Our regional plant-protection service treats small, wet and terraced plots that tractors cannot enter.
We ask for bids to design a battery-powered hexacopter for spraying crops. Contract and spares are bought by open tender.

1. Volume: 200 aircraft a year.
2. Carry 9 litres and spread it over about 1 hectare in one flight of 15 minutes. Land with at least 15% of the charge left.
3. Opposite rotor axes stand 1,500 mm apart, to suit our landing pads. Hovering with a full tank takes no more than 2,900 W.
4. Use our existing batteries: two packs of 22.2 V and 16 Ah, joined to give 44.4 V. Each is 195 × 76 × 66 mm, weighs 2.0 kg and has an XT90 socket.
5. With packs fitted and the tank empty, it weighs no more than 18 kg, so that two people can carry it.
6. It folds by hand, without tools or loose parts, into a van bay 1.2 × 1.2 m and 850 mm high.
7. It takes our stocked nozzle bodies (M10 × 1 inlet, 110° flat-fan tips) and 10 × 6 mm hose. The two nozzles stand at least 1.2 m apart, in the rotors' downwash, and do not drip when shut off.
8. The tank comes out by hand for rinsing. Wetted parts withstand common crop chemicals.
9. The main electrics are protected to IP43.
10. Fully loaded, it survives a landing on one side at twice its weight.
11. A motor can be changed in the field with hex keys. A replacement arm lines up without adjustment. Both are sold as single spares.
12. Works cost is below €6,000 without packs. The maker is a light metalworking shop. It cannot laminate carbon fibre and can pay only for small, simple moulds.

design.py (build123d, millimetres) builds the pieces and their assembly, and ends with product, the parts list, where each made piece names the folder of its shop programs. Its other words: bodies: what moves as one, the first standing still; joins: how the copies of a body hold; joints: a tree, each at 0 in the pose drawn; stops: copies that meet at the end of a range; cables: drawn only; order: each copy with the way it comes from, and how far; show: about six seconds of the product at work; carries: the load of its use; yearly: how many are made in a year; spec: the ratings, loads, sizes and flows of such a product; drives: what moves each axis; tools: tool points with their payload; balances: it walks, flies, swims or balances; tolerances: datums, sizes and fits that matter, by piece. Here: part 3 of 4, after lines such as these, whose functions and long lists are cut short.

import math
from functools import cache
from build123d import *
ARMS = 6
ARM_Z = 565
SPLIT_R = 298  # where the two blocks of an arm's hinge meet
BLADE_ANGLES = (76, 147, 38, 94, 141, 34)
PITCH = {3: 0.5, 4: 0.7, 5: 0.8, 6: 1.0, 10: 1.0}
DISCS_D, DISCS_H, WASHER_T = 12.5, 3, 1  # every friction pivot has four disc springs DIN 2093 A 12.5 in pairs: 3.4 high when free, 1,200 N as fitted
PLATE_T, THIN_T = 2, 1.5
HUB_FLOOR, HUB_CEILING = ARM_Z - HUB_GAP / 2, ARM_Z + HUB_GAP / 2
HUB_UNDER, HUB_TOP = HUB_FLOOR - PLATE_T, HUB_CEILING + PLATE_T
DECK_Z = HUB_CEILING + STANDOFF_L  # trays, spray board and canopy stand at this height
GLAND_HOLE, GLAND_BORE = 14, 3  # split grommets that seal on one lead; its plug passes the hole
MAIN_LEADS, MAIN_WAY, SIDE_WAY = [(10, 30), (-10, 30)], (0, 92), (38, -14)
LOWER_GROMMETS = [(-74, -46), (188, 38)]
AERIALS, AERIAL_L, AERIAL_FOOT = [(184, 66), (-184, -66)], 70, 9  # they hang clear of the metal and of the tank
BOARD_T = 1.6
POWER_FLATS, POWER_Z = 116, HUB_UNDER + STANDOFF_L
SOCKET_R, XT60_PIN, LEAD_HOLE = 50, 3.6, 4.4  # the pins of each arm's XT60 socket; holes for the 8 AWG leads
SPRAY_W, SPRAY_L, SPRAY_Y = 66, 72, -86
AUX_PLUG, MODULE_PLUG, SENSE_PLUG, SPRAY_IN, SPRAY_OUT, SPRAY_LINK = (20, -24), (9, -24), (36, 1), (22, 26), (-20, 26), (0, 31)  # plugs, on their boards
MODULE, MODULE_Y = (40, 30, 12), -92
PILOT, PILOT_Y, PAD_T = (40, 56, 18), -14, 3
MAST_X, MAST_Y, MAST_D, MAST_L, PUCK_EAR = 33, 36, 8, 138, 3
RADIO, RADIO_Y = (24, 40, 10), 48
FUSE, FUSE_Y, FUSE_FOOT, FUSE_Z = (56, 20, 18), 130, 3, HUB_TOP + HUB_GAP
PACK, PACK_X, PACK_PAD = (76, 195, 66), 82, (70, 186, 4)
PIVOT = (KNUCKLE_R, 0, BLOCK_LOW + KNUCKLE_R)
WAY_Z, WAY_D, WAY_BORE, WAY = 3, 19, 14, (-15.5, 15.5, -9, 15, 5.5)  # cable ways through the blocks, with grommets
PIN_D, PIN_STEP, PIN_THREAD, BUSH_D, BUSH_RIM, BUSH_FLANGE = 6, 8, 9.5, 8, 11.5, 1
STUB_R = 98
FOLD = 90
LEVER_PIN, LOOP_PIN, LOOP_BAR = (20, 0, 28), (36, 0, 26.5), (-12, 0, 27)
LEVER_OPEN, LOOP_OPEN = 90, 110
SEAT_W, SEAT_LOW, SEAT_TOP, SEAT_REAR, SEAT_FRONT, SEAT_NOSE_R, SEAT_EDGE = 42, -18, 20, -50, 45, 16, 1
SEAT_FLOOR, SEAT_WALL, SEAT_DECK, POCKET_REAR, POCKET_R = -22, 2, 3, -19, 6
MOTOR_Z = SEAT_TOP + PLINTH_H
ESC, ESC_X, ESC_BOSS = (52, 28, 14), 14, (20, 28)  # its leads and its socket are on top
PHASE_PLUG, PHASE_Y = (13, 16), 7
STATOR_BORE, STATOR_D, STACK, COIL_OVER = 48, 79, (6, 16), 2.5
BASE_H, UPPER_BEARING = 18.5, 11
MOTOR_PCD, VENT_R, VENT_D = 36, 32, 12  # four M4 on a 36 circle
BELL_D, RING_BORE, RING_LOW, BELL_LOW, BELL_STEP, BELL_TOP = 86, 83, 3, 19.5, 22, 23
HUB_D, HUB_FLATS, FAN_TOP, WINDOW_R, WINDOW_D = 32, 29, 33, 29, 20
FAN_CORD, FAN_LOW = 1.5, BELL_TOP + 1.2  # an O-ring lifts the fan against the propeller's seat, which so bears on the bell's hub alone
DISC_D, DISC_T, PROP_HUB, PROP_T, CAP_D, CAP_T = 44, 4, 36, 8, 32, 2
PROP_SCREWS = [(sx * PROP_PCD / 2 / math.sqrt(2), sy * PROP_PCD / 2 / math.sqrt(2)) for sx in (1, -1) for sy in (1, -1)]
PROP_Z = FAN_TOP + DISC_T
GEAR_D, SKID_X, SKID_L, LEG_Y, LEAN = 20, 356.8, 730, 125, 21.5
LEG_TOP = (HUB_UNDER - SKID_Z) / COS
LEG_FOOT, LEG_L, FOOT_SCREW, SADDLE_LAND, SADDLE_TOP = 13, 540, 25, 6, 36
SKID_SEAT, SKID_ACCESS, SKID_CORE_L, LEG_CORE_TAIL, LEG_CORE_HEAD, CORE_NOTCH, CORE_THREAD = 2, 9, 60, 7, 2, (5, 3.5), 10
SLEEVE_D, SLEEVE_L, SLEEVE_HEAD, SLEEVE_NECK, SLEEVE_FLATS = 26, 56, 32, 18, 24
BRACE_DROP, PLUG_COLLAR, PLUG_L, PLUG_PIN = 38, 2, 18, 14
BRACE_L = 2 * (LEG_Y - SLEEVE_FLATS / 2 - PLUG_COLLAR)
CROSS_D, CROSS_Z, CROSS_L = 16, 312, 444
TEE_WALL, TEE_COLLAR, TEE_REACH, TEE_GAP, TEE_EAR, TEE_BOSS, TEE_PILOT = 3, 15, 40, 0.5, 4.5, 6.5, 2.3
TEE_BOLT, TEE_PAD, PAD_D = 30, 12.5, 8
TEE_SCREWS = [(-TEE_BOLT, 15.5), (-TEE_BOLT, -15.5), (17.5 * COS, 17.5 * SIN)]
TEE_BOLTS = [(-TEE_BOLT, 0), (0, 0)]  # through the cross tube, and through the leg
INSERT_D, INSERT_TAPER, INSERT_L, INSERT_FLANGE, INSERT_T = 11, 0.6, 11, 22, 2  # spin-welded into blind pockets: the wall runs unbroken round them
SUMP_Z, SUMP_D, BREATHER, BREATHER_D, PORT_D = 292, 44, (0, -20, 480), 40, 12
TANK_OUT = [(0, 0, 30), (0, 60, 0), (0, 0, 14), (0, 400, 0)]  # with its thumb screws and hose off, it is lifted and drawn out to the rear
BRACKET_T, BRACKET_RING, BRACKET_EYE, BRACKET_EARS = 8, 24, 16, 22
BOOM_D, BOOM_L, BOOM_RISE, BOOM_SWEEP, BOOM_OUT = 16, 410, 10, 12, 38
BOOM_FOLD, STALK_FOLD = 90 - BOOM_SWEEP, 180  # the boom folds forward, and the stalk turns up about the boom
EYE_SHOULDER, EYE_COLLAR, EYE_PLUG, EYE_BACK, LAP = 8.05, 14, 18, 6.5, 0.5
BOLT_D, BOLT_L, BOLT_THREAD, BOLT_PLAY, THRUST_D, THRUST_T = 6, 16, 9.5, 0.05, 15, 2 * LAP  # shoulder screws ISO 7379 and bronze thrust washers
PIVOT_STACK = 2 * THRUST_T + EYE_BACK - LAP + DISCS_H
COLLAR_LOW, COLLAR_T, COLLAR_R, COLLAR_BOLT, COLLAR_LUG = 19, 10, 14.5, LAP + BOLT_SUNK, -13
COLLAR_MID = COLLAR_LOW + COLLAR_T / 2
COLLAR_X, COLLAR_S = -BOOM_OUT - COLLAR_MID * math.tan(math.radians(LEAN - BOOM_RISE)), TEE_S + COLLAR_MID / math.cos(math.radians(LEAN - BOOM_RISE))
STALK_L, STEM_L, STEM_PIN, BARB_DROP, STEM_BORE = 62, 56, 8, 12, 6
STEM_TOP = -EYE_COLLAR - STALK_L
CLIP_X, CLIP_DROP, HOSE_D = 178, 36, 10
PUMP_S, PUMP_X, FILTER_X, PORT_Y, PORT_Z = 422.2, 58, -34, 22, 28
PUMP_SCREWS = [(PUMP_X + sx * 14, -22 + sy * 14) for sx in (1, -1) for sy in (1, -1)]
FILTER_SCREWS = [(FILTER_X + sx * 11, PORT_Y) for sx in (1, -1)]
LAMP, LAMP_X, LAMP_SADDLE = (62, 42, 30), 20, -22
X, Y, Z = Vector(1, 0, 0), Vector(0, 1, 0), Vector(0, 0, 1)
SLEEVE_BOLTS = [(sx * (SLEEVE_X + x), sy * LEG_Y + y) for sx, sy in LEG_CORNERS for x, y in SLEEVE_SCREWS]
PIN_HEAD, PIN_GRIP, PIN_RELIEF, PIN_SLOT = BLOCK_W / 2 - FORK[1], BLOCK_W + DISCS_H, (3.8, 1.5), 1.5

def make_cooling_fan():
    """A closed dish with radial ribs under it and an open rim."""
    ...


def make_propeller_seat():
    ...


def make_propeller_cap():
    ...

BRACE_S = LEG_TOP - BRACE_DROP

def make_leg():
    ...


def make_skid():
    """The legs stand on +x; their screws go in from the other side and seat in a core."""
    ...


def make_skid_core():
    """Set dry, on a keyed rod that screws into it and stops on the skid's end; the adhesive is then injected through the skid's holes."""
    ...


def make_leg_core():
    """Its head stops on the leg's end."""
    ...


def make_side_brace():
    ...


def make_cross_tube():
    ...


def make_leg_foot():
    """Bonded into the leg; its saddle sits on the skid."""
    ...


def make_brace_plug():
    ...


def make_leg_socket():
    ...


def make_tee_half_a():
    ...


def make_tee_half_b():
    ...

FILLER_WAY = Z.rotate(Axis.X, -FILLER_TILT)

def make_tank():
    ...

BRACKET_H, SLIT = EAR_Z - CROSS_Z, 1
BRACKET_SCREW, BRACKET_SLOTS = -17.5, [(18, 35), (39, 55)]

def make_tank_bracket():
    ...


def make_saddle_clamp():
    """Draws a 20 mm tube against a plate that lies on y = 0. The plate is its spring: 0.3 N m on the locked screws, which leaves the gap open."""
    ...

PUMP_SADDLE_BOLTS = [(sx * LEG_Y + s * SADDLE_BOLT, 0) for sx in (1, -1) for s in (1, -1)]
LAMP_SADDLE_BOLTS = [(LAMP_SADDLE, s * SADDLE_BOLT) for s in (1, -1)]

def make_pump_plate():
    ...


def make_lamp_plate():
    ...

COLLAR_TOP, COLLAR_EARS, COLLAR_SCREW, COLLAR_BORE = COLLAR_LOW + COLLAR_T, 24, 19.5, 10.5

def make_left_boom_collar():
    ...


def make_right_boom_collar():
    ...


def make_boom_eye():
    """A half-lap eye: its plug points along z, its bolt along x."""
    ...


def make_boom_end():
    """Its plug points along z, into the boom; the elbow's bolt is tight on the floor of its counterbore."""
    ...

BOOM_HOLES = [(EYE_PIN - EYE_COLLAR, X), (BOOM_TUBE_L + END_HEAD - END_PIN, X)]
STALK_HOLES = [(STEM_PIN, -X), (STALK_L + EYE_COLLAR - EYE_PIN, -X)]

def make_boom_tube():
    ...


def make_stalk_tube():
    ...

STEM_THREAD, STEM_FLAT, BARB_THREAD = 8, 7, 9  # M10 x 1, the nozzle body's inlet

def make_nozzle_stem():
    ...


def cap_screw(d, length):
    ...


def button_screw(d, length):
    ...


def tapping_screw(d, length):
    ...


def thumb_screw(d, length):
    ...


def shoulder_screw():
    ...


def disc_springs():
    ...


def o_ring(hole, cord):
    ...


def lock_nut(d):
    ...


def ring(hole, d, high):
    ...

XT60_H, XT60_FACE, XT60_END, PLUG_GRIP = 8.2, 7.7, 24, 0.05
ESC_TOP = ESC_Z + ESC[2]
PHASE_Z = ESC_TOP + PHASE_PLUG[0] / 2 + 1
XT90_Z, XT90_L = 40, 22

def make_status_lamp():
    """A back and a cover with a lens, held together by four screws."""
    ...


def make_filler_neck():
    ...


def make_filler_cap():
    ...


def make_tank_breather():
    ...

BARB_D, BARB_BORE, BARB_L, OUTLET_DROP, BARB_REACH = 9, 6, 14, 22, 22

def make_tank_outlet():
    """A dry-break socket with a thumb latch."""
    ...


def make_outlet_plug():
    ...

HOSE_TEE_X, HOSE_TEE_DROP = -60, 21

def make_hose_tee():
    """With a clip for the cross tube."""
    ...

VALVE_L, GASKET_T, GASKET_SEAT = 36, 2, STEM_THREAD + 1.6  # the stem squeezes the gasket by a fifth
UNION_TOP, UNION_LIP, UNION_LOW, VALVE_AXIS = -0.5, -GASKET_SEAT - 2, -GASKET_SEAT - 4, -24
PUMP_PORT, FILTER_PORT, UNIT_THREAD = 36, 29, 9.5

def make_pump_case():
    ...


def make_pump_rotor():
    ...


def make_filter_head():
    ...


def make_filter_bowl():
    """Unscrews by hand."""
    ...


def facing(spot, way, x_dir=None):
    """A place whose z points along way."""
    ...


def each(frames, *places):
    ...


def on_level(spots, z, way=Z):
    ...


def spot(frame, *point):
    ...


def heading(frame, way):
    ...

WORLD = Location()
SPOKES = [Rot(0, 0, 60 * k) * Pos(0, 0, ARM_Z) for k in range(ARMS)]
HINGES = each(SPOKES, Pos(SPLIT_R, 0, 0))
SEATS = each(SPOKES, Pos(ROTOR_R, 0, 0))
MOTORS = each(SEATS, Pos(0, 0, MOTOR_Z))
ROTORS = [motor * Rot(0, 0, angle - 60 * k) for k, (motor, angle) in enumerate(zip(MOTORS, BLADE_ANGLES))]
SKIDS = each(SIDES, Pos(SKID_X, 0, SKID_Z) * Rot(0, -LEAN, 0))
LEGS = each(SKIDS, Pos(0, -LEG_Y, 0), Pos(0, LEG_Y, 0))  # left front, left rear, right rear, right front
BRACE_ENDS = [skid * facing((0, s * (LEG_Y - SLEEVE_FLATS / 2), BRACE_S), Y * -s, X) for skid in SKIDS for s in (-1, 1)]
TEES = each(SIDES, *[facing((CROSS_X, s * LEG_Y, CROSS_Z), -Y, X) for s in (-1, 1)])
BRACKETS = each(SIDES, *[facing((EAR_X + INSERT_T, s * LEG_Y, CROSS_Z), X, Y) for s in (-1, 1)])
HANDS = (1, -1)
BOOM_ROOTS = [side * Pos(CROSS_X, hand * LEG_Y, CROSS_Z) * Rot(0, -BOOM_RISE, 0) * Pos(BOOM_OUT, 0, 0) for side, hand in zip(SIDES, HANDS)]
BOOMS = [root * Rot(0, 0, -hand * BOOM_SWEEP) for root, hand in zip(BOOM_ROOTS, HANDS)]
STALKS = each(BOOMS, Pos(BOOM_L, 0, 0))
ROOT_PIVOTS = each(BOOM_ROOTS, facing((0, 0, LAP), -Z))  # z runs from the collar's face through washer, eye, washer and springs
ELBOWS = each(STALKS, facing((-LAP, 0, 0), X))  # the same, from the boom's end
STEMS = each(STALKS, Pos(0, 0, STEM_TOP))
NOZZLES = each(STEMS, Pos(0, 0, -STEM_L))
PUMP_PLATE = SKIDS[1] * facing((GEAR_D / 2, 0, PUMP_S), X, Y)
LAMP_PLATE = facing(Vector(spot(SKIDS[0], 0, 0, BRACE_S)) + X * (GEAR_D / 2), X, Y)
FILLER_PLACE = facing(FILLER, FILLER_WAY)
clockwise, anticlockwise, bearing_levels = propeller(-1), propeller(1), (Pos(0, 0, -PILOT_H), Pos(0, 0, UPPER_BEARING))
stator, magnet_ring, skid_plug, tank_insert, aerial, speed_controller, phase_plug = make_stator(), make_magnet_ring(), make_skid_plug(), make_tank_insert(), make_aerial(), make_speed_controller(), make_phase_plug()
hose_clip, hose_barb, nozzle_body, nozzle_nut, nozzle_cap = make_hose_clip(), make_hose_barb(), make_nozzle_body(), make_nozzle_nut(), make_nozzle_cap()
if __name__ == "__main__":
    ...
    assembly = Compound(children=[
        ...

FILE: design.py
        *[p * o_ring(HUB_D, FAN_CORD) for p in each(ROTORS, Pos(0, 0, (BELL_TOP + FAN_LOW) / 2))],  # Fan O-ring
        *[p * make_cooling_fan() for p in ROTORS],  # Cooling fan
        *[p * make_propeller_seat() for p in each(ROTORS, Pos(0, 0, FAN_TOP))],  # Propeller seat
        *[p * anticlockwise for p in each(ROTORS[::2], Pos(0, 0, PROP_Z))],  # Propeller CCW
        *[p * clockwise for p in each(ROTORS[1::2], Pos(0, 0, PROP_Z))],  # Propeller CW
        *[p * make_propeller_cap() for p in each(ROTORS, Pos(0, 0, PROP_Z + PROP_T))],  # Propeller cap
        *[p * cap_screw(3, 20) for p in each(ROTORS, *on_level(PROP_SCREWS, PROP_Z + PROP_T + CAP_T))],  # Propeller screw, thread lock
        *[p * make_leg_socket() for p in each(LEGS, Pos(0, 0, LEG_TOP))],  # Leg socket
        *[p * button_screw(4, 10) for p in on_level(SLEEVE_BOLTS, HUB_FLOOR)],  # Socket screw, thread lock
        *[p * make_leg() for p in each(LEGS, Pos(0, 0, LEG_FOOT))],  # Leg
        *[p * make_leg_core() for p in each(LEGS, facing((0, 0, BRACE_S), Z, Y))],  # Leg core
        *[p * make_leg_foot() for p in LEGS],  # Leg foot
        *[p * button_screw(3, 6) for p in each(LEGS, facing((-GEAR_D / 2, 0, FOOT_SCREW), -X))],  # Foot screw, thread lock
        *[p * make_skid() for p in each(SKIDS, facing((0, -SKID_L / 2, 0), Y, Z))],  # Skid
        *[p * make_skid_core() for p in each(SKIDS, *[facing((0, s * LEG_Y, 0), Y * s, Z) for s in (-1, 1)])],  # Skid core
        *[p * cap_screw(5, 20) for p in each(LEGS, facing((0, 0, SKID_SEAT), -Z))],  # Skid screw, thread lock
        *[p * skid_plug for p in each(SKIDS, *[facing((0, s * SKID_L / 2, 0), Y * s) for s in (-1, 1)])],  # Skid plug
        *[p * make_side_brace() for p in each(SKIDS, facing((0, -BRACE_L / 2, BRACE_S), Y, X))],  # Side brace
        *[p * make_brace_plug() for p in BRACE_ENDS],  # Brace plug
        *[p * button_screw(3, 6) for p in each(BRACE_ENDS, facing((GEAR_D / 2, 0, PLUG_PIN), X))],  # Brace screw, thread lock
        *[p * cap_screw(5, 35) for p in each(BRACE_ENDS, facing((0, 0, -SLEEVE_FLATS), -Z))],  # Brace bolt, thread lock
        *[facing((-CROSS_L / 2, s * LEG_Y, CROSS_Z), X, Y) * make_cross_tube() for s in (-1, 1)],  # Cross tube
        *[p * make_tee_half_a() for p in TEES],  # Tee half A
        *[p * make_tee_half_b() for p in TEES],  # Tee half B
        *[p * tapping_screw(2.9, 13) for p in each(TEES, *on_level(TEE_SCREWS, TEE_GAP + TEE_WALL))],  # Tee screw
        *[p * cap_screw(3, 30) for p in each(TEES, *on_level(TEE_BOLTS, TEE_PAD))],  # Tee bolt
        *[p * lock_nut(3) for p in each(TEES, *on_level(TEE_BOLTS, -TEE_PAD, -Z))],  # Tee nut
        *[p * make_tank_bracket() for p in BRACKETS],  # Tank bracket
        *[p * cap_screw(3, 12) for p in each(BRACKETS, facing((6, BRACKET_SCREW, BRACKET_T / 2), X))],  # Bracket screw, thread lock
        *[p * cap_screw(3, 30) for p in each(BRACKETS, facing((BRACKET_RING / 2, 0, BRACKET_T / 2), X))],  # Bracket bolt
        *[p * lock_nut(3) for p in each(BRACKETS, facing((-BRACKET_RING / 2, 0, BRACKET_T / 2), -X))],  # Bracket nut
        Location() * make_tank(),  # Tank-1
        *[p * tank_insert for p in each(BRACKETS, Pos(0, BRACKET_H, -INSERT_T))],  # Tank insert
        *[p * thumb_screw(5, 16) for p in each(BRACKETS, Pos(0, BRACKET_H, BRACKET_T))],  # Tank thumb screw
        FILLER_PLACE * make_filler_neck(),  # Filler neck-1
        FILLER_PLACE * make_filler_cap(),  # Filler cap-1
        Pos(BREATHER) * make_tank_breather(),  # Tank breather-1
        Pos(0, 0, SUMP_Z) * make_tank_outlet(),  # Tank outlet-1
        Pos(0, 0, SUMP_Z) * make_outlet_plug(),  # Outlet plug-1
        Pos(HOSE_TEE_X, LEG_Y, CROSS_Z) * make_hose_tee(),  # Hose tee-1
        PUMP_PLATE * make_pump_plate(),  # Pump plate-1
        PUMP_PLATE * make_pump_case(),  # Pump case-1
        PUMP_PLATE * make_pump_rotor(),  # Pump rotor-1
        PUMP_PLATE * make_filter_head(),  # Filter head-1
        PUMP_PLATE * facing((FILTER_X, PORT_Y - 12, PORT_Z), Y) * make_filter_bowl(),  # Filter bowl-1
        *[p * button_screw(4, 10) for p in each([PUMP_PLATE], *on_level(PUMP_SCREWS + FILTER_SCREWS, 0, -Z))],  # Pump screw, thread lock
        LAMP_PLATE * make_lamp_plate(),  # Lamp plate-1
        LAMP_PLATE * Pos(LAMP_X, 0, PLATE_T) * make_status_lamp(),  # Status lamp-1
        *[p * make_saddle_clamp() for p in each([PUMP_PLATE], *[facing((s * LEG_Y, 0, 0), Y, X) for s in (1, -1)]) + [LAMP_PLATE * facing((LAMP_SADDLE, 0, 0), -X, Y)]],  # Saddle clamp
        *[p * button_screw(4, 10) for p in each([PUMP_PLATE], *on_level(PUMP_SADDLE_BOLTS, PLATE_T)) + each([LAMP_PLATE], *on_level(LAMP_SADDLE_BOLTS, PLATE_T))],  # Saddle screw, thread lock
        BOOM_ROOTS[0] * make_left_boom_collar(),  # Left boom collar-1
        BOOM_ROOTS[1] * make_right_boom_collar(),  # Right boom collar-1
        *[root * facing((COLLAR_X - 6, hand * COLLAR_SCREW, COLLAR_MID), -X) * cap_screw(3, 12) for root, hand in zip(BOOM_ROOTS, HANDS)],  # Collar screw, thread lock
        *[root * facing((COLLAR_X, -hand * COLLAR_R, COLLAR_MID), Y * -hand) * button_screw(3, 6) for root, hand in zip(BOOM_ROOTS, HANDS)],  # Collar pin screw, thread lock
        *[p * make_boom_eye() for p in each(BOOMS, facing((0, 0, 0), X, Z), facing((BOOM_L, 0, 0), -Z, -X))],  # Boom eye
        *[stalk * facing((-LAP, 0, 0), -X, Z * hand) * make_boom_end() for stalk, hand in zip(STALKS, HANDS)],  # Boom end
        *[p * make_boom_tube() for p in each(BOOMS, facing((EYE_COLLAR, 0, 0), X, Z))],  # Boom tube
        *[p * button_screw(3, 6) for p in each(BOOMS, *on_level([(EYE_COLLAR + z, 0) for z, _ in BOOM_HOLES], BOOM_D / 2))],  # Boom screw, thread lock
        *[p * shoulder_screw() for p in each(BOOM_ROOTS, Pos(0, 0, COLLAR_BOLT))],  # Boom bolt
        *[p * shoulder_screw() for p in each(ELBOWS, Pos(0, 0, PIVOT_STACK))],  # Elbow bolt, thread lock
        *[p * ring(BOLT_D + 0.1, THRUST_D, THRUST_T) for p in each(ROOT_PIVOTS + ELBOWS, Location(), Pos(0, 0, PIVOT_STACK - DISCS_H - THRUST_T))],  # Friction washer
        *[p * disc_springs() for p in each(ROOT_PIVOTS + ELBOWS, Pos(0, 0, PIVOT_STACK - DISCS_H))],  # Pivot disc springs
        *[p * ring(5.3, 10, WASHER_T) for p in each(ROOT_PIVOTS, Pos(0, 0, PIVOT_STACK))],  # Pivot washer
        *[p * lock_nut(5) for p in each(ROOT_PIVOTS, Pos(0, 0, PIVOT_STACK + WASHER_T))],  # Pivot nut
        *[p * hose_clip for p in each(BOOMS, Pos(CLIP_X, 0, 0))],  # Hose clip
        *[p * make_stalk_tube() for p in STEMS],  # Stalk tube
        *[p * button_screw(3, 6) for p in each(STEMS, *[facing((-BOOM_D / 2, 0, z), -X) for z, _ in STALK_HOLES])],  # Stalk screw, thread lock
        *[p * make_nozzle_stem() for p in STEMS],  # Nozzle stem
        *[p * hose_barb for p in each(STEMS, facing((-STEM_FLAT, 0, -BARB_DROP), -X))],  # Hose barb
        *[p * ring(STEM_BORE, 9.6, GASKET_T) for p in each(NOZZLES, Pos(0, 0, -GASKET_SEAT))],  # Nozzle gasket
        *[p * nozzle_body for p in NOZZLES],  # Nozzle body
        *[p * nozzle_nut for p in NOZZLES],  # Nozzle nut
        *[p * nozzle_cap for p in NOZZLES],  # Nozzle cap
    ])


# ---- The product

def one(piece, k=0):
    return f"{piece}-{k + 1}"


def some(piece, first, count):
    return [one(piece, k) for k in range(first, first + count)]


def of(piece, k, count):
    """The copies that belong to arm, leg or boom k, which has count of them."""
    return some(piece, k * count, count)


def blade(k):
    return one("Propeller CW" if k % 2 else "Propeller CCW", k // 2)


def put(copies, way=Z, travel=60, frame=WORLD):
    return {"put": [copies] if isinstance(copies, str) else copies, "from": heading(frame, way), "travel": travel}


def first(*copies):
    return {"put": list(copies)}


def group(name, *steps):
    return {"group": name, "steps": list(steps)}


def thread(male, d, start, end):
    return {"male": male, "d": d, "pitch": PITCH[d], "from": list(start), "to": list(end)}


def made(piece, material, finish, **more):
    return piece, {"folder": piece.lower().replace(" ", "_"), "material": material, "finish": finish, **more}


def bought(piece, name, finish=None, grams=None, **more):
    return piece, {"bought": name, **({"finish": finish} if finish else {}), **({"grams": grams} if grams else {}), **more}


ALU, HARD_ALU, SHEET_ALU, STAINLESS, NYLON = "aluminium 6061-T6", "aluminium 7075-T6", "aluminium 5052-H32", "stainless steel 304", "PA6-GF30"
BLACK, CARBON, GREY, STEEL, PLASTIC = "#1c1c1e anodised aluminium", "#2b2b2d anodised aluminium", "#3a3a38 anodised aluminium", "stainless steel", "#161618 plastic"
LATCH = "stainless toggle latch with adjustable U-bolt and safety catch, 1.6 kN"
MOTOR = "frameless brushless outer-rotor motor 8110, 36 slots 42 poles, 100 rpm/V, 48 V 1500 W, sensorless"
PUMP = "diaphragm spray pump 24 V 25 W with 4 bar bypass valve, suppressed motor, FKM seals, 1.1 L/min at 3.3 bar"
FILTER = "in-line strainer with hand-tight bowl, 80 mesh stainless"
NOZZLE = "anti-drip nozzle body with union nut, cap and 110-015 flat-fan tip"
BEARING = "sealed ball bearing 6901-2RS C3, 12 x 24 x 6"
PEAK_THRUST, PUMP_BAR = 75, 4  # newtons for each rotor, 41 in hover; the bypass opens when a tip is blocked
FILLER_UNIT = "spin-weld filler neck 56 mm with gasket and cap"

PIECES = dict([
    *[made(piece, HARD_ALU, CARBON) for piece in ("Lower plate", "Upper plate", "Pump plate", "Lamp plate", "Leg", "Skid", "Cross tube")],
    *[made(piece, ALU, CARBON) for piece in ("Stub tube", "Arm tube", "Side brace", "Boom tube", "Stalk tube")],
    *[made(piece, ALU, BLACK) for piece in ("Tube clamp", "Clamp cap", "Hub post", "Mast", "Motor seat", "Motor base", "Motor bell", "Propeller cap", "Leg socket", "Leg foot", "Leg core", "Skid core", "Brace plug", "Tank bracket", "Saddle clamp",
                                            "Left boom collar", "Right boom collar", "Nozzle stem")],
    *[made(piece, HARD_ALU, BLACK) for piece in ("Boom eye", "Boom end")],
    *[made(piece, ALU, GREY) for piece in ("Inner hinge block", "Outer hinge block", "Propeller seat", "Seat fin")],
    *[made(piece, SHEET_ALU, BLACK) for piece in ("Battery tray", "Seat lid")],
    *[made(piece, "stainless steel 303", STEEL) for piece in ("Hinge pin", "Motor shaft", "Outer bearing spacer", "Inner bearing spacer")],
    *[made(piece, NYLON, PLASTIC) for piece in ("Tee half A", "Tee half B")],
    made("Cooling fan", NYLON, "#2a2a2c plastic"),
    made("Hinge bush", "phosphor bronze", "bronze"),
    *[made(piece, "foam", "black foam") for piece in ("Arm cuff", "Arch seal")],  # closed-cell EPDM
    made("Canopy", "ASA", "#f6f6f4 plastic"),
    made("Tank", "HDPE", "#e2e2dc plastic"),
    made("Power board", "FR4", "green"),
    made("Spray board", "FR4", "green"),
    *[bought(piece, size, STEEL, material=STAINLESS) for size, pieces in {
        "ISO4762 M3x12": ["Bracket screw, thread lock", "Collar screw, thread lock"], "ISO4762 M3x20": ["Propeller screw, thread lock", "Pinch screw, thread lock"], "ISO4762 M3x30": ["Tee bolt", "Bracket bolt"],
        "ISO4762 M4x12": ["Motor screw, thread lock"], "TAPPING 2.9x13": ["Tee screw"], "ISO4762 M5x20": ["Skid screw, thread lock"], "ISO4762 M5x35": ["Brace bolt, thread lock"], "ISO7380 M5x10": ["Shaft screw, thread lock"],
        "ISO7380 M3x6": [f"{place} screw, thread lock" for place in ("Deck", "Latch", "Keeper", "Lid", "Foot", "Brace", "Collar pin", "Boom", "Stalk")],
        "ISO7380 M4x10": ["Post screw, thread lock", "Plate screw, thread lock", "Socket screw, thread lock", "Pump screw, thread lock", "Saddle screw, thread lock"],
        "ISO10511 M3": ["Tee nut", "Bracket nut"], "ISO7040 M5": ["Pivot nut", "Hinge nut"], "ISO7089 M5": ["Pivot washer", "Hinge washer"], "ISO4035 M6": ["Aerial nut, thread lock"], "ISO2338 3x8": ["Arm dowel"]}.items() for piece in pieces],
    *[bought(piece, "shoulder screw ISO 7379 6 x 16, M5", STEEL, 7, material=STAINLESS, threads=[thread(True, 5, (0, 0, -BOLT_L), (0, 0, -BOLT_L - BOLT_THREAD))]) for piece in ("Boom bolt", "Elbow bolt, thread lock")],
    *[bought(piece, "four disc springs DIN 2093 A 12.5 in pairs, 3.4 free", STEEL, 2, material="stainless spring steel 301") for piece in ("Hinge disc springs", "Pivot disc springs")],
    # Hardened, for they must be harder than the plates that they are clinched into
    *[bought(piece, size, STEEL, material="stainless steel 420") for piece, size in (("Standoff", "STANDOFF M3x10"), ("Canopy standoff", "STANDOFF M4x10"))],
    *[bought(piece, "ISO7380 M3x6", "#2b2b2d paint", material=STAINLESS) for piece in ("Stub screw, thread lock", "Tube screw, thread lock")],
    bought("Friction washer", "bronze thrust washer 6 x 15 x 1", "bronze", 1.3, material="phosphor bronze"),
    bought("Fan O-ring", "ORING 32x1.5", "black rubber", material="rubber FKM"),
    bought("Shaft washer", "large washer ISO 7093 M5", STEEL, 1.5, material=STAINLESS),
    bought("Bearing outer ring", BEARING, "steel", 7, material="bearing steel 100Cr6"),
    bought("Bearing inner ring", BEARING, "steel", 4, material="bearing steel 100Cr6"),
    bought("Canopy thumb screw", "knurled thumb screw M4 x 8 with locking patch", PLASTIC, 3, threads=[thread(True, 4, (0, 0, 0), (0, 0, -8))]),
    bought("Tank thumb screw", "knurled thumb screw M5 x 16 with locking patch", STEEL, 11, material=STAINLESS, threads=[thread(True, 5, (0, 0, 0), (0, 0, -16))]),
    bought("Grommet", "grommet 25 x 30 x 2", "black rubber", 2, material="rubber EPDM"),
    bought("Hinge grommet", "grommet 14 x 19 x 3", "black rubber", 1, material="rubber EPDM"),
    bought("Sealing grommet", "split sealing grommet 3 x 14 x 2", "black rubber", 1, material="rubber EPDM"),
    bought("Rim seal", "self-adhesive closed-cell EPDM sponge strip 8 x 8, cut to length", "black foam", 12, material="foam"),
    bought("Motor stator", MOTOR, "copper", 125),
    bought("Motor magnet ring", MOTOR, "#121214 paint", 80),
    bought("Propeller CCW", "carbon propeller 27 x 8.8 in, anticlockwise", "#1a1a1c paint", 85),
    bought("Propeller CW", "carbon propeller 27 x 8.8 in, clockwise", "#1a1a1c paint", 85),
    bought("Speed controller", "potted speed controller 12S 60 A, sensorless, with socket for the motor", PLASTIC, 52),
    bought("Phase plug", "keyed three-pole motor plug 60 A", "yellow plastic", 4),
    bought("Latch base", LATCH, STEEL, 12, material=STAINLESS),
    bought("Latch lever", LATCH, STEEL, 16, material=STAINLESS),
    bought("Latch grip", LATCH, "#b3202a plastic", 1.5, material="PVC"),
    bought("Latch loop", LATCH, STEEL, 6, material=STAINLESS),

    bought("Latch keeper", "stainless latch keeper", STEEL, 8, material=STAINLESS),
    bought("Arm socket", "XT60PW-F socket 60 A", "yellow plastic", 4),
    bought("Arm plug", "XT60 plug 60 A", "yellow plastic", 4),
    bought("Battery pack", "lithium polymer battery 22.2 V 16 Ah with protection, thermistor and XT90 socket", "#30384a plastic", 1990),
    bought("Pack plug", "XT90 anti-spark plug, 90 A lasting, 180 A peak", "yellow plastic", 10),
    bought("Main fuse", "bolt-down fuse 150 A 58 V in a covered holder", PLASTIC, 35),
    bought("Pack strap", "hook-and-loop strap 20 mm", "black fabric", 6, material="fabric"),
    bought("Pack pad", "self-adhesive non-slip foam pad 4 mm", "black foam", 5, material="foam"),
    bought("Damping pad", "self-adhesive damping foam pad 3 mm", "black foam", 1, material="foam"),
    bought("Flight controller", "flight controller 5 V 2 W with two isolated supply inputs, gyroscopes, accelerometers and barometer", "#55585e plastic", 55),
    bought("Avionics supply", "potted power module 12S to 5 V 3 A", PLASTIC, 22),
    bought("Radio receiver", "radio receiver 2.4 GHz 5 V 0.3 W with two aerial sockets", PLASTIC, 12),
    bought("Aerial", "2.4 GHz stub aerial with sealed M6 foot", PLASTIC, 8, threads=[thread(True, 6, (0, 0, 0), (0, 0, AERIAL_FOOT))]),
    bought("Satellite receiver", "satellite receiver with compass 5 V 0.5 W", PLASTIC, 35),
    bought("Status lamp", "sealed LED status lamp 5 V 1 W", "#23261f plastic", 35),
    bought("Skid plug", "ribbed tube end plug 20 x 1.5", "black rubber", 3, material="rubber EPDM"),
    bought("Tank insert", "spin-weld plug with blind stainless M5 insert", "#e2e2dc plastic", 5, material="HDPE", threads=[thread(False, 5, (0, 0, INSERT_T), (0, 0, INSERT_T - INSERT_L))]),
    bought("Filler neck", FILLER_UNIT, "#e2e2dc plastic", 22, material="HDPE"),
    bought("Filler cap", FILLER_UNIT, PLASTIC, 22, material="PP"),
    bought("Tank breather", "spin-weld breather valve", PLASTIC, 6, material="HDPE"),
    bought("Tank outlet", "spin-weld dry-break socket with shut-off valve and thumb latch", PLASTIC, 8, material="HDPE"),
    bought("Outlet plug", "dry-break elbow plug with FKM O-ring and union nut for 10 x 6 hose", PLASTIC, 8, material="acetal (POM)"),
    bought("Hose tee", "tee with union nuts for 10 x 6 hose, and a clip for 16 mm tube", PLASTIC, 10, material="acetal (POM)"),
    bought("Hose clip", "stand-off hose clip 16 / 10", PLASTIC, 2, material="PA6"),
    bought("Hose barb", "hose barb M6 with seal and union nut for 10 x 6 hose", STEEL, 9, material="stainless steel 316", threads=[thread(True, 6, (0, 0, 0), (0, 0, -4))]),
    bought("Nozzle body", NOZZLE, PLASTIC, 20, material="PP"),
    bought("Nozzle nut", NOZZLE, PLASTIC, 3, material="acetal (POM)", threads=[thread(False, 10, (0, 0, UNION_TOP), (0, 0, UNION_TOP - STEM_THREAD))]),
    bought("Nozzle gasket", "flat gasket 9.6 x 6 x 2, FKM", "black rubber", 0.2, material="rubber FKM"),
    bought("Nozzle cap", NOZZLE, "#d8401c plastic", 6, material="acetal (POM)"),
    bought("Pump case", PUMP, PLASTIC, 220, threads=[thread(False, 4, (x, y, PLATE_T), (x, y, PLATE_T + UNIT_THREAD)) for x, y in PUMP_SCREWS]),
    bought("Pump rotor", PUMP, STEEL, 70),
    bought("Filter head", FILTER, PLASTIC, 40, material="PP", threads=[thread(False, 4, (x, y, PLATE_T), (x, y, PLATE_T + UNIT_THREAD)) for x, y in FILTER_SCREWS]),
    bought("Filter bowl", FILTER, "#3a3a3c plastic", 22, material="PP"),
])
PIECES["Nozzle stem"]["threads"] = [thread(True, 10, (0, 0, -STEM_L - 2), (0, 0, -STEM_L - STEM_THREAD))]
PIECES["Hinge pin"]["threads"] = [thread(True, 5, (0, 0, -PIN_GRIP - PIN_RELIEF[1]), (0, 0, -PIN_GRIP - PIN_THREAD))]

BODIES, JOINS, JOINTS, STOPS, DRIVES, CABLES = {"hub": ["Lower plate-1"]}, [], [], [], [], []
# For folding, each propeller is turned across its arm and a little askew, so that its tips pass its neighbours' and clear the skids.
ASKEW = (9, 5.5, 9) * 2
CROSSWISE = [((60 * k - angle + askew) % 180 - 90) * (-1) ** k for k, (angle, askew) in enumerate(zip(BLADE_ANGLES, ASKEW))]
BOOM_NAMES = ("left boom", "right boom")
COLLARS = ("Left boom collar-1", "Right boom collar-1")


def hinge(name, on, moves, frame, at, axis, **more):
    JOINTS.append({"name": name, "type": "hinge", "on": on, "moves": moves, "at": spot(frame, at), "axis": heading(frame, axis), **more})


def stop(joint, at, *between):
    STOPS.append({"joint": joint, "at": at, "between": list(between)})


for k in range(ARMS):
    n, frame, side = k + 1, HINGES[k], "left" if HINGES[k].position.X > 0 else "right"
    BODIES[f"arm {n}"] = [*[one(piece, k) for piece in ("Arm tube", "Outer hinge block", "Hinge pin", "Hinge disc springs", "Hinge washer", "Hinge nut", "Latch base", "Motor seat", "Seat fin", "Seat lid", "Speed controller", "Phase plug",
                                                        "Motor base", "Motor stator", "Outer bearing spacer")], one("Hinge grommet", 2 * k + 1),
                          *of("Tube screw, thread lock", k, 2), *of("Latch screw, thread lock", k, 4), *of("Lid screw, thread lock", k, 8), *of("Motor screw, thread lock", k, 4), *of("Bearing outer ring", k, 2)]
    BODIES[f"rotor {n}"] = [*[one(piece, k) for piece in ("Motor shaft", "Motor bell", "Motor magnet ring", "Inner bearing spacer", "Shaft washer", "Shaft screw, thread lock", "Fan O-ring", "Cooling fan", "Propeller seat", "Propeller cap")],
                            blade(k), *of("Bearing inner ring", k, 2), *of("Propeller screw, thread lock", k, 4)]
    BODIES[f"lever {n}"], BODIES[f"loop {n}"] = [one("Latch lever", k), one("Latch grip", k)], [one("Latch loop", k)]
    unlocked = {f"latch {n}": LEVER_OPEN, f"latch loop {n}": LOOP_OPEN, f"rotor {n}": CROSSWISE[k], f"{side} boom": BOOM_FOLD, f"{side} stalk": STALK_FOLD}
    # The disc springs give 1.9 N m of drag. It takes 3.0 of the 3.4 J of an arm that is let go, and keeps a folded arm still against 0.5 g, which asks 1.7.
    hinge(f"fold {n}", "hub", f"arm {n}", frame, PIVOT, Y, range=[0, FOLD], after=unlocked, holds_by=[one("Latch loop", k), one("Latch keeper", k)])
    hinge(f"rotor {n}", f"arm {n}", f"rotor {n}", MOTORS[k], (0, 0, UPPER_BEARING), Z * (-1) ** k)
    hinge(f"latch {n}", f"arm {n}", f"lever {n}", frame, LEVER_PIN, -Y, range=[0, LEVER_OPEN], after={f"latch loop {n}": LOOP_OPEN}, holds_by="hand")
    hinge(f"latch loop {n}", f"lever {n}", f"loop {n}", frame, LOOP_PIN, Y, slack=True, holds_by="hand")
    for at in (0, FOLD):
        stop(f"fold {n}", at, one("Outer hinge block", k), one("Inner hinge block", k))
    for at in (0, LEVER_OPEN):
        stop(f"latch {n}", at, one("Latch lever", k), one("Latch base", k))
    # Direct drive: 1.4 N m and 41 N at 2,900 rpm in hover, 2.6 N m and 75 N at 3,900 rpm; 3.2 N m while speeding up, and 4,400 rpm without load.
    DRIVES.append({"joint": f"rotor {n}", "by": [one("Motor stator", k), one("Motor magnet ring", k)], "rated": 2.0, "peak": 3.2, "speed": 26400})
    JOINS += [[one(a, k), one(b, k), how] for a, b, how in [
        ("Stub tube", "Inner hinge block", "glue"), ("Arm tube", "Outer hinge block", "glue"), ("Arm tube", "Motor seat", "glue"), ("Speed controller", "Seat lid", "glue"), ("Motor stator", "Motor base", "glue"),
        ("Motor magnet ring", "Motor bell", "glue"), ("Motor shaft", "Motor bell", "press"), ("Arm plug", "Arm socket", "press"), ("Phase plug", "Speed controller", "press"), ("Seat fin", "Motor seat", "glue"), ("Arm cuff", "Stub tube", "glue")]]
    JOINS += [[one("Arm socket", k), "Power board-1", "solder"], *[[c, one("Stub tube", k), "clamp"] for c in of("Tube clamp", k, 2) + of("Clamp cap", k, 2)], [one("Arm dowel", k), one("Tube clamp", 2 * k), "press"],
              *[[c, one("Inner hinge block", k), "press"] for c in of("Hinge bush", k, 2)], *[[c, one(block, k), "snap"] for c, block in zip(of("Hinge grommet", k, 2), ("Inner hinge block", "Outer hinge block"))],
              *[[c, one("Motor base", k), "glue"] for c in of("Bearing outer ring", k, 2)], *[[c, one("Motor shaft", k), "press"] for c in of("Bearing inner ring", k, 2)]]

for k, (name, hand) in enumerate(zip(BOOM_NAMES, HANDS)):
    stalk, (root_eye, stalk_eye), boom_end, root_washers, elbow_washers = name.replace("boom", "stalk"), of("Boom eye", k, 2), one("Boom end", k), of("Friction washer", k, 2), of("Friction washer", k + 2, 2)
    BODIES[name] = [one("Boom tube", k), root_eye, boom_end, *of("Boom screw, thread lock", k, 2), one("Hose clip", k), one("Elbow bolt, thread lock", k), *elbow_washers, one("Pivot disc springs", k + 2)]
    BODIES[stalk] = [stalk_eye, *of("Stalk screw, thread lock", k, 2), *[one(piece, k) for piece in ("Stalk tube", "Nozzle stem", "Hose barb", "Nozzle gasket", "Nozzle body", "Nozzle nut", "Nozzle cap")]]
    # The disc springs give 2.1 N m of friction, and 0.02 of wear takes a twentieth of it; a full g sideways asks 0.7. Each bolt is tight on its shoulder, so folding doesn't work it.
    hinge(name, "hub", name, BOOM_ROOTS[k], (0, 0, 0), Z * -hand, range=[0, BOOM_FOLD], holds_by=[root_washers[1], root_eye])
    hinge(stalk, name, stalk, STALKS[k], (0, 0, 0), X * hand, range=[0, STALK_FOLD], after={name: BOOM_FOLD}, holds_by=[elbow_washers[1], stalk_eye])
    for at in (0, BOOM_FOLD):
        stop(name, at, root_eye, COLLARS[k])
    for at in (0, STALK_FOLD):
        stop(stalk, at, stalk_eye, boom_end)
    JOINS += [[root_eye, one("Boom tube", k), "glue"], [boom_end, one("Boom tube", k), "glue"], [stalk_eye, one("Stalk tube", k), "glue"], [one("Nozzle stem", k), one("Stalk tube", k), "glue"],
              [one("Hose clip", k), one("Boom tube", k), "clamp"], [COLLARS[k], one("Leg", k + 1), "clamp"], [one("Pack pad", k), one("Battery tray", k), "glue"], [one("Pack plug", k), one("Battery pack", k), "press"],
              *[[strap, one(piece, k), "tie"] for strap in of("Pack strap", k, 2) for piece in ("Battery pack", "Battery tray")]]

CROSS_TUBE_AT = ("Cross tube-1", "Cross tube-2", "Cross tube-2", "Cross tube-1")
for k in range(4):
    JOINS += [[one("Leg foot", k), one("Leg", k), "glue"], [one("Leg core", k), one("Leg", k), "glue"], [one("Skid core", k), one("Skid", k // 2), "glue"],
              [one("Brace plug", k), one("Side brace", k // 2), "glue"], [one("Skid plug", k), one("Skid", k // 2), "press"], [one("Tank insert", k), "Tank-1", "weld"],
              [one("Tank bracket", k), CROSS_TUBE_AT[k], "clamp"], *[[one(half, k), held, "clamp"] for half in ("Tee half A", "Tee half B") for held in (one("Leg", k), CROSS_TUBE_AT[k])]]

JOINS += [*[[c, "Lower plate-1", "press"] for c in some("Standoff", 0, 4)], *[[c, "Upper plate-1", "press"] for c in some("Standoff", 4, 12) + some("Canopy standoff", 0, 3)],
          *[[c, "Lower plate-1", "snap"] for c in some("Sealing grommet", 0, 2)], *[[c, "Upper plate-1", "snap"] for c in some("Grommet", 0, 3)],
          ["Rim seal-1", "Lower plate-1", "glue"], ["Arch seal-1", "Rim seal-1", "glue"], ["Avionics supply-1", "Lower plate-1", "glue"], ["Outlet plug-1", "Tank outlet-1", "snap"],
          ["Damping pad-1", "Upper plate-1", "glue"], ["Flight controller-1", "Damping pad-1", "glue"], ["Radio receiver-1", "Upper plate-1", "glue"], ["Status lamp-1", "Lamp plate-1", "glue"],
          *[[c, "Tank-1", "weld"] for c in ("Filler neck-1", "Tank breather-1", "Tank outlet-1")], ["Hose tee-1", "Cross tube-2", "clamp"],
          *[[c, held, "clamp"] for k, (plate, held) in enumerate([("Pump plate-1", "Leg-4"), ("Pump plate-1", "Leg-3"), ("Lamp plate-1", "Side brace-1")]) for c in (one("Saddle clamp", k), plate)]]
BODIES["pump"] = ["Pump rotor-1"]
hinge("pump", "hub", "pump", PUMP_PLATE, (PUMP_X, -27, PORT_Z), Y)
DRIVES.append({"joint": "pump", "by": ["Pump case-1", "Pump rotor-1"], "rated": 0.06, "peak": 0.15, "speed": 18000})


def arm_steps(k):
    """Builds motor, arm and hinge aside, as one group."""
    frame, outers, inners, tube_screws, lid_screws = SPOKES[k], of("Bearing outer ring", k, 2), of("Bearing inner ring", k, 2), of("Tube screw, thread lock", k, 2), of("Lid screw, thread lock", k, 8)
    grommets = of("Hinge grommet", k, 2)

    def fit(piece, way, travel=60):
        return put(one(piece, k) if isinstance(piece, str) else piece, way, travel, frame)

    return [
        group(f"bell {k + 1}", first(one("Motor bell", k)), fit("Motor shaft", Z), fit("Motor magnet ring", -Z)),
        group(f"motor {k + 1}", first(one("Motor base", k)), fit([outers[1], inners[1]], -Z), fit("Outer bearing spacer", -Z), fit("Inner bearing spacer", -Z), fit([outers[0], inners[0]], -Z), fit("Motor stator", Z),
              fit([f"@bell {k + 1}"], Z), fit("Shaft washer", -Z), fit("Shaft screw, thread lock", -Z)),
        group(f"lid {k + 1}", first(one("Seat lid", k)), fit("Speed controller", Z), fit("Phase plug", -X, 20)),
        group(f"stub {k + 1}", first(one("Inner hinge block", k)), *[fit([bush], Y * s, 30) for bush, s in zip(of("Hinge bush", k, 2), (1, -1))], fit(grommets[:1], -X), fit("Stub tube", -X), fit("Stub screw, thread lock", -Y),
              fit("Latch keeper", Z), fit(of("Keeper screw, thread lock", k, 2), Z), fit("Arm cuff", -X, 130)),
        group(f"fork {k + 1}", first(one("Outer hinge block", k)), fit(grommets[1:], X)),
        group(f"arm {k + 1}", first(one("Motor seat", k)), fit("Arm tube", -X), fit([f"@fork {k + 1}"], -X), fit(tube_screws, -Y), fit("Seat fin", -Z, 20), fit([f"@motor {k + 1}"], Z), fit(of("Motor screw, thread lock", k, 4), -Z),
              fit([f"@lid {k + 1}"], -Z), fit(lid_screws[:4], Y), fit(lid_screws[4:], -Y), fit([f"@stub {k + 1}"], -X), fit("Hinge pin", -Y), *[fit(piece, Y, 20) for piece in ("Hinge disc springs", "Hinge washer", "Hinge nut")],
              {"put": [one(piece, k) for piece in ("Latch base", "Latch lever", "Latch grip", "Latch loop")], "path": [heading(frame, X * -4), [0, 0, 40]]}, fit(of("Latch screw, thread lock", k, 4), Z))]


def tee_steps(k):
    return [put(one("Tee half A", k), Z, 40, TEES[k]), put(one("Tee half B", k), -Z, 40, TEES[k]), put(of("Tee screw", k, 3), Z, 30, TEES[k]), put(of("Tee bolt", k, 2), Z, 40, TEES[k]), put(of("Tee nut", k, 2), -Z, 20, TEES[k])]


def boom_steps(k):
    frame, eyes, root_washers, elbow_washers = BOOMS[k], of("Boom eye", k, 2), of("Friction washer", k, 2), of("Friction washer", k + 2, 2)

    def fit(copies, way, travel=20):
        return put(copies, way, travel, frame)

    return [
        group(f"nozzle {k + 1}", first(one("Nozzle body", k), one("Nozzle nut", k), one("Nozzle cap", k)), fit(one("Nozzle gasket", k), Z)),
        group(f"stalk {k + 1}", first(one("Stalk tube", k)), fit(eyes[1], Z, 40), fit(one("Nozzle stem", k), -Z, 40), fit(of("Stalk screw, thread lock", k, 2), -X), fit(one("Hose barb", k), -X), fit(f"@nozzle {k + 1}", -Z, 30)),
        group(f"boom {k + 1}", first(one("Boom tube", k)), fit(one("Hose clip", k), -X, 220), fit(eyes[0], -X, 40), fit(one("Boom end", k), X, 40), fit(of("Boom screw, thread lock", k, 2), Z),
              *[fit(c, X, 40) for c in (elbow_washers[0], f"@stalk {k + 1}", elbow_washers[1], one("Pivot disc springs", k + 2), one("Elbow bolt, thread lock", k))]),
        fit(one("Boom bolt", k), Z, 55), *[fit(c, -Z, 30) for c in (root_washers[0], f"@boom {k + 1}", root_washers[1], one("Pivot disc springs", k), one("Pivot washer", k), one("Pivot nut", k))]]


def cross_steps(tube, legs, way):
    brackets = [step for k in legs for step in (put(one("Tank bracket", k), Z, 80, BRACKETS[k]), put(one("Bracket bolt", k), X, 40, BRACKETS[k]), put(one("Bracket screw, thread lock", k), X, 20, BRACKETS[k]),
                                                 put(one("Bracket nut", k), -X, 20, BRACKETS[k]))]
    return [group(f"cross {tube[-1]}", first(tube), *([put("Hose tee-1", -X, 180)] if tube == "Cross tube-2" else []), *brackets), put(f"@cross {tube[-1]}", way, 100), *[step for k in legs for step in tee_steps(k)]]


ORDER = [
    first("Lower plate-1"), put(some("Standoff", 0, 4) + some("Sealing grommet", 0, 2), -Z, 20), put(some("Leg socket", 0, 4), -Z, 30), put(some("Socket screw, thread lock", 0, 12)),
    put(some("Hub post", 0, 8)), put(some("Post screw, thread lock", 0, 8), -Z, 20),
    *[group(f"clamp {k + 1}", first(one("Tube clamp", 2 * k)), put(one("Arm dowel", k), -Z, 20)) for k in range(ARMS)],
    put([f"@clamp {k + 1}" for k in range(ARMS)] + some("Tube clamp", 0, 2 * ARMS)[1::2]), put(some("Plate screw, thread lock", 0, 4 * ARMS), -Z, 20),
    group("power board", first("Power board-1"), put(some("Arm socket", 0, ARMS))), put("@power board"), put(some("Deck screw, thread lock", 0, 4)), put(["Avionics supply-1", "Rim seal-1"]), put("Arch seal-1"),
    *[put(one("Arm plug", k), X, 9, SPOKES[k]) for k in range(ARMS)],
    *[step for k in range(ARMS) for step in (*arm_steps(k), put(f"@arm {k + 1}", Z, 100))], put(some("Clamp cap", 0, 2 * ARMS)), put(some("Pinch screw, thread lock", 0, 4 * ARMS)),
    group("upper plate", first("Upper plate-1"), put(some("Standoff", 4, 12) + some("Canopy standoff", 0, 3), -Z, 20), put(some("Grommet", 0, 3), Z, 20), put(some("Mast", 0, 2) + some("Hub post", 8, 2)),
          put(some("Post screw, thread lock", 16, 4), -Z, 20)), put("@upper plate"),
    put(some("Plate screw, thread lock", 4 * ARMS, 4 * ARMS) + some("Post screw, thread lock", 8, 8)),
    *[step for k in range(2) for step in (group(f"brace {k + 1}", first(one("Side brace", k)), *[put(one("Brace plug", j), -Z, 30, BRACE_ENDS[j]) for j in (2 * k, 2 * k + 1)], put(of("Brace screw, thread lock", k, 2), X, 20, SKIDS[k])),
                                          put(f"@brace {k + 1}", X, 30, SKIDS[k]))],
    *[step for k in range(4) for step in (
        group(f"leg {k + 1}", first(one("Leg", k)), put(one("Leg core", k), Z, 40, LEGS[k]), put(one("Leg foot", k), -Z, 40, LEGS[k]), put(one("Foot screw, thread lock", k), -X, 20, LEGS[k]),
              *([put(COLLARS[k - 1], Z, 240, LEGS[k]), put(one("Collar pin screw, thread lock", k - 1), -Y, 20), put(one("Collar screw, thread lock", k - 1), -X, 20, BOOM_ROOTS[k - 1])] if k in (1, 2) else [])),
        put(f"@leg {k + 1}", -Z, 60, LEGS[k]), put(one("Brace bolt, thread lock", k), -Z, 50, BRACE_ENDS[k]))],
    put(some("Aerial", 0, 2), -Z, 20), put(some("Aerial nut, thread lock", 0, 2)),
    *[group(f"skid {k + 1}", first(one("Skid", k)), *[put(c, Y * s, SKID_L / 2, SKIDS[k]) for c, s in zip(of("Skid core", k, 2), (-1, 1))]) for k in range(2)],
    *[step for k in range(2) for step in (put(f"@skid {k + 1}", -Z, 30, SKIDS[k]), put(of("Skid screw, thread lock", k, 2), -Z, 40, SKIDS[k]), *[put(c, Y * s, 30, SKIDS[k]) for c, s in zip(of("Skid plug", k, 2), (-1, 1))])],
    group("pump", first("Pump plate-1"), put(["Pump case-1", "Pump rotor-1"], Z, 30, PUMP_PLATE), put(["Filter head-1", "Filter bowl-1"], Z, 30, PUMP_PLATE), put(some("Pump screw, thread lock", 0, 6), -Z, 20, PUMP_PLATE)),
    *[{"put": [one("Saddle clamp", k)], "path": [heading(PUMP_PLATE, Z * -22), [0, -s * 100, 0]]} for k, s in enumerate((1, -1))],
    put("@pump", Z, 60, PUMP_PLATE), put(some("Saddle screw, thread lock", 0, 4), Z, 20, PUMP_PLATE),
    {"put": ["Saddle clamp-3"], "path": [[-22, 0, 0], [0, 0, -60]]}, put("Lamp plate-1", X), put(some("Saddle screw, thread lock", 4, 2), X, 20), put("Status lamp-1", X),
    *cross_steps("Cross tube-1", (0, 3), -Y), *cross_steps("Cross tube-2", (1, 2), -Z),
    group("tank", first("Tank-1"), *[put(one("Tank insert", k), Z, 30, BRACKETS[k]) for k in range(4)], put(["Filler neck-1", "Filler cap-1"], FILLER_WAY, 30), put("Tank breather-1", Z, 20), put("Tank outlet-1", -Z, 20)),
    {"put": ["@tank"], "path": [list(move) for move in TANK_OUT]}, *[put(one("Tank thumb screw", k), Z, 17, BRACKETS[k]) for k in range(4)], put("Outlet plug-1", -Z, 20),
    *boom_steps(0), *boom_steps(1),
    put("Spray board-1"), put(some("Battery tray", 0, 2)), put(some("Deck screw, thread lock", 4, 12)), put(["Damping pad-1", "Radio receiver-1", "Satellite receiver-1", *some("Pack pad", 0, 2)]), put("Flight controller-1"),
    put("Main fuse-1"), put(some("Post screw, thread lock", 20, 4)),
    put(some("Battery pack", 0, 2), Z, 100), {"put": some("Pack strap", 0, 4), "in_place": "wound"}, put(some("Pack plug", 0, 2), Y, 20),
    put(some("Fan O-ring", 0, ARMS)), put(some("Cooling fan", 0, ARMS)), put(some("Propeller seat", 0, ARMS)), put([blade(k) for k in range(ARMS)]), put(some("Propeller cap", 0, ARMS)), put(some("Propeller screw, thread lock", 0, 4 * ARMS)),
    put("Canopy-1", Z, 230), put(some("Canopy thumb screw", 0, 3), Z, 20),
]


# Supply rails
#   44.4 V, 65 A in hover and 168 A for seconds at full throttle: two packs in series through the 150 A main fuse, XT90 anti-spark plugs, 8 AWG leads,
#     power board with a current shunt. Unplugging a pack isolates the machine.
#     Each main lead runs back along the fuse's link, and from there the two are paired, so that their fields cancel at the compass.
#   44.4 V for each arm, 11 A in hover, 28 A at full throttle and 35 A while one rotor speeds up: XT60 socket, two 12 AWG leads inside the arm, 60 A speed controller, plug, flat three-core phase lead.
#   44.4 V, 0.2 A: through a 1 A fuse of its own and a latching plug to the power module, which gives
#     5 V, 0.8 A: flight controller, and from it the radio receiver, satellite receiver and status lamp.
#   44.4 V, 0.7 A and 1.8 A at the pump's peak: through a 3 A fuse to the spray board, whose two step-down converters give
#     24 V, 1.05 A and 2.6 A at the peak: the pump, switched by a MOSFET with a flyback diode;
#     5 V: the flight controller's second input, which it takes only if the power module fails. A fault on the spray side so stops only the spray.
# Signals: one twisted throttle pair from the flight controller to each speed controller; pump PWM to the spray board; volts and amperes from the power board; a coaxial lead to each aerial.
# The motors are sensorless and have no brakes. The stop is the disarm command on the transmitter, which cuts all six throttles and the pump; on loss of the link the controller lands and disarms.

def cable(d, finish, *points):
    CABLES.append({"d": d, "finish": finish, "through": list(points)})


def via(at, way=None, frame=WORLD, body="hub"):
    return [body, spot(frame, *at), *([heading(frame, way)] if way else [])]


RED, BLACK_LEAD, HOSE = "#b01818 plastic", "#101010 plastic", "#b4bcc0 plastic"
POWER_TOP, SPRAY_TOP, PILOT_Z, WIRE_Z = POWER_Z + BOARD_T, DECK_Z + BOARD_T, HUB_TOP + PAD_T + 10, HUB_CEILING - 12
PILOT_FRONT, PILOT_REAR = PILOT_Y - PILOT[1] / 2, PILOT_Y + PILOT[1] / 2
WAVE_L, WAVE_H, LEAD_PITCH = 40, 8, 3.5


def from_pilot(side, place):
    """Out of the flight controller's side and down through the grommet there; the places count from the front."""
    x, y = side * (SIDE_WAY[0] - 5), SIDE_WAY[1] + LEAD_PITCH * (place - 2.5)
    return [via((side * PILOT[0] / 2, y, PILOT_Z), X * side), via((x, y, HUB_TOP + 2), -Z), via((x, y, HUB_CEILING - 2), -Z)]


def rising(side, dy):
    """Up through the outer half of a side grommet."""
    return [via((side * (SIDE_WAY[0] + 2), SIDE_WAY[1] + dy, z), Z) for z in (HUB_CEILING - 2, HUB_TOP + 2)]


def through_floor(at):
    return [via((*at, z), Z) for z in (HUB_UNDER - 3, HUB_FLOOR + 3)]


for k, (frame, (side, place)) in enumerate(zip(SPOKES, [(1, 2), (1, 5), (-1, 5), (-1, 2), (-1, 0), (1, 0)])):
    arm = f"arm {k + 1}"

    def along_arm(y, end_y):
        """Through the hinge's grommets, with 36 mm of slack in the two tubes; the fold takes up 28."""
        inner, outer = [[(start + WAVE_L * j, y, -WAVE_H * (-1) ** j) for j in range(count)] for start, count in ((125, 4), (375, 8))]
        return [*[via(p, X, frame) for p in inner], via((SPLIT_R - 14, y, WAY_Z), X, frame), via((SPLIT_R + 34, y, WAY_Z), X, frame, arm), *[via(p, X, frame, arm) for p in outer],
                via((SEAT_FLOOR, y, 0), X, SEATS[k], arm), via((ESC_BOSS[0], end_y, ESC_TOP + 2.5), X, SEATS[k], arm)]

    for y, end_y, colour in ((XT60_PIN, -2, RED), (-XT60_PIN, -8, BLACK_LEAD)):
        cable(3.6, colour, via((SOCKET_R + XT60_END, y, POWER_TOP + XT60_H / 2 - ARM_Z), X, frame), *along_arm(y, end_y))
    cable(1.6, "white plastic", *from_pilot(side, place), via((STUB_R - 16, 0, 4), X, frame), *along_arm(0, -5))
    # Its loop lets the lid drop clear of the seat, where a finger reaches the plug
    plug_end = ESC_BOSS[0] - PHASE_PLUG[1]
    cable(3.2, BLACK_LEAD, *[via(p, way, SEATS[k], arm) for p, way in [
        ((plug_end, PHASE_Y, PHASE_Z), -X), ((plug_end - 10, PHASE_Y - 10, PHASE_Z + 1), -Y), ((plug_end, PHASE_Y - 20, PHASE_Z + 2), X), ((VENT_R - 20, PHASE_Y - 20, PHASE_Z + 2), X),
        ((VENT_R, -2, SEAT_TOP), Z), ((VENT_R, -2, MOTOR_Z + STACK[0] - COIL_OVER), Z)]])

PLUG_END, PLUG_Z, UNDER_FUSE, BEND = PACK[1] / 2 + XT90_L, DECK_Z + THIN_T + PACK_PAD[2] + XT90_Z, FUSE_Z - 3.5, 18
for (pad_x, pad_y), side, colour in zip(MAIN_LEADS, (1, -1), (RED, BLACK_LEAD)):
    pair, link_y = side * 3.1, PLUG_END + BEND
    cable(6, BLACK_LEAD, via((side * (PACK_X - 5), PLUG_END, PLUG_Z), Y), via((side * (PACK_X - 5 - BEND), link_y, PLUG_Z), X * -side), via((side * FUSE[0] / 2, link_y - 4, FUSE_Z + 6), X * -side))
    cable(6, colour, via((side * (PACK_X + 5), PLUG_END, PLUG_Z), Y), via((side * (PACK_X + 5 - BEND), link_y + 1, PLUG_Z - 7), X * -side - Z * 0.3), via((pair + side * BEND, link_y - 5, UNDER_FUSE), X * -side),
          via((pair, link_y - 5 - BEND, UNDER_FUSE - 4), -Y - Z * 0.5), via((pair, MAIN_WAY[1], HUB_TOP + 2), -Z), via((pair, MAIN_WAY[1] - BEND, POWER_TOP + BEND), -Y), via((pad_x, pad_y + BEND, POWER_TOP + BEND), -Y), via((pad_x, pad_y, POWER_TOP), -Z))

# Spray board: supply, pump, and the lead to the flight controller
supply_end, pump_end, link_end = [Vector(x, SPRAY_Y + y, SPRAY_TOP) for x, y in (SPRAY_IN, SPRAY_OUT, SPRAY_LINK)]


def over_the_edge(side, end):
    """Up through a grommet and down onto the spray board."""
    return [*rising(side, -7), via((side * (SIDE_WAY[0] - 5), (SIDE_WAY[1] - 7 + end.Y) / 2, SPRAY_TOP + 26), -Y - X * (side * 0.5)), via(end + Z * 8, -Z), via(end, -Z)]


cable(3, BLACK_LEAD, via((*AUX_PLUG, POWER_TOP), Z), *over_the_edge(1, supply_end))
cable(GLAND_BORE, BLACK_LEAD, via((PUMP_X - 21, -18, PORT_Z), -X, PUMP_PLATE), via((12, -18, 0), -Z, PUMP_PLATE), via((-168, -20, 425)), via((-125, -34, 485)), *through_floor(LOWER_GROMMETS[0]), *over_the_edge(-1, pump_end))
cable(2.5, BLACK_LEAD, via((0, PILOT_FRONT, PILOT_Z + 6), -Y), via(link_end, -Z))
# Power module, in and out
cable(2.5, BLACK_LEAD, via((*MODULE_PLUG, POWER_TOP), Z), via((MODULE_PLUG[0], MODULE_PLUG[1] - 14, WIRE_Z + 2), -Y), via((MODULE_PLUG[0], MODULE_Y + 18, WIRE_Z + 2), -Y), via((MODULE_PLUG[0], MODULE_Y + 6, HUB_FLOOR + MODULE[2]), -Z))
cable(2.5, BLACK_LEAD, *from_pilot(1, 1), via((18, -46, WIRE_Z + 2), -Y), via((15, MODULE_Y + 18, WIRE_Z + 2), -Y), via((15, MODULE_Y + 6, HUB_FLOOR + MODULE[2]), -Z))
# Volts and amperes, satellite receiver, radio receiver and its aerials, status lamp
cable(2, BLACK_LEAD, *from_pilot(1, 3), via((*SENSE_PLUG, POWER_TOP), -Z))
cable(2.5, BLACK_LEAD, via((0, MAST_Y - 20, HUB_TOP + MAST_L), -Z), via((0, PILOT_REAR - 6, HUB_TOP + PAD_T + PILOT[2]), -Z))
for x, colour in ((-1.5, "white plastic"), (0, RED), (1.5, BLACK_LEAD)):  # signal, 5 V and ground
    cable(1.3, colour, via((x, RADIO_Y - RADIO[1] / 2, HUB_TOP + 7), -Y), via((x, PILOT_REAR, HUB_TOP + 7), -Y))
for (x, y), side in zip(AERIALS, (1, -1)):
    cable(1.8, BLACK_LEAD, via((x, y, HUB_UNDER + AERIAL_FOOT), Z), via((x - side * 24, y - side * 8, WIRE_Z), X * -side), via((side * 90, side * 48, WIRE_Z), X * -side), *rising(side, 7),
          via((side * (MAST_X - 6), PILOT_REAR + 2, HUB_TOP + 12), Y - X * side), via((side * RADIO[0] / 2, RADIO_Y - 14, HUB_TOP + 6), X * -side))
cable(GLAND_BORE, BLACK_LEAD, *from_pilot(1, 4), via((66, 24, WIRE_Z - 2)), via((104, 40, WIRE_Z - 2), X), via((166, 39, WIRE_Z - 2), X), *[via((*LOWER_GROMMETS[1], z), -Z) for z in (HUB_FLOOR + 3, HUB_UNDER - 3, LAMP_PLATE.position.Z + LAMP[1] / 2)])

# Hoses, 10 x 6: tank, strainer, pump, tee, and one to each nozzle. The raised stalk takes 20 mm of the loop that hangs slack once the boom is folded.
TEE_Z = CROSS_Z - HOSE_TEE_DROP
cable(HOSE_D, HOSE, via((-BARB_REACH, 0, SUMP_Z - OUTLET_DROP), -X), via((-120, 34, 275)), via((-90, -96, -44), None, PUMP_PLATE), via((-97, -56, 4), None, PUMP_PLATE), via((-98, PORT_Y - 35, PORT_Z), Y, PUMP_PLATE),
      via((FILTER_X - FILTER_PORT, PORT_Y, PORT_Z), X, PUMP_PLATE))
cable(HOSE_D, HOSE, via((FILTER_X + FILTER_PORT, PORT_Y, PORT_Z), X, PUMP_PLATE), via((PUMP_X - PUMP_PORT, PORT_Y, PORT_Z), X, PUMP_PLATE))
cable(HOSE_D, HOSE, via((PUMP_X + PUMP_PORT, PORT_Y, PORT_Z), X, PUMP_PLATE), via((130, PORT_Y - 36, PORT_Z), -Y, PUMP_PLATE), via((108, -60, 14), None, PUMP_PLATE), via((88, -98, -40), None, PUMP_PLATE), via((-130, -50, 262)),
      via((HOSE_TEE_X - 4, 26, 256)), via((HOSE_TEE_X, LEG_Y - BARB_REACH, TEE_Z), Y))
for k, (name, hand) in enumerate(zip(BOOM_NAMES, HANDS)):
    sag = [via((hand * x, y, z)) for x, y, z in ((40, 118, 292), (100, 104, 286), (168, 90, 234), (228, 90, 212), (294, 90, 218))[0 if hand > 0 else 2:]]
    cable(HOSE_D, HOSE, via((HOSE_TEE_X + hand * BARB_REACH, LEG_Y, TEE_Z), X * hand), *sag, via((CLIP_X, 0, -CLIP_DROP), X, BOOMS[k], name), via((BOOM_L - 80, 0, STEM_TOP - BARB_DROP - 8), X, BOOMS[k], name.replace("boom", "stalk")),
          via((-STEM_FLAT - BARB_L, 0, -BARB_DROP), X, STEMS[k], name.replace("boom", "stalk")))


def on_arms(joint, value):
    return {f"{joint} {k + 1}": value[k] if isinstance(value, list) else value for k in range(ARMS)}


def on_sides(joint, value):
    return {f"{side} {joint}": value for side in ("left", "right")}


UNHOOKED = {**on_arms("latch", 50), **on_arms("latch loop", 34)}
SHOW = [
    {"move": {**UNHOOKED, **on_arms("rotor", CROSSWISE), **on_sides("boom", BOOM_FOLD)}, "seconds": 0.4},
    {"move": {**on_arms("latch", LEVER_OPEN), **on_arms("latch loop", LOOP_OPEN), **on_sides("stalk", STALK_FOLD)}, "seconds": 0.4},
    {"move": on_arms("fold", FOLD), "seconds": 0.9},
    {"move": on_arms("fold", 0), "seconds": 0.9},
    {"move": {**UNHOOKED, **on_sides("stalk", 0)}, "seconds": 0.4},
    {"move": {**on_arms("latch", 0), **on_arms("latch loop", 0), **on_sides("boom", 0)}, "seconds": 0.4},
    {"move": {**on_arms("rotor", 2880), "pump": 2880}, "seconds": 3, "steady": True},
]
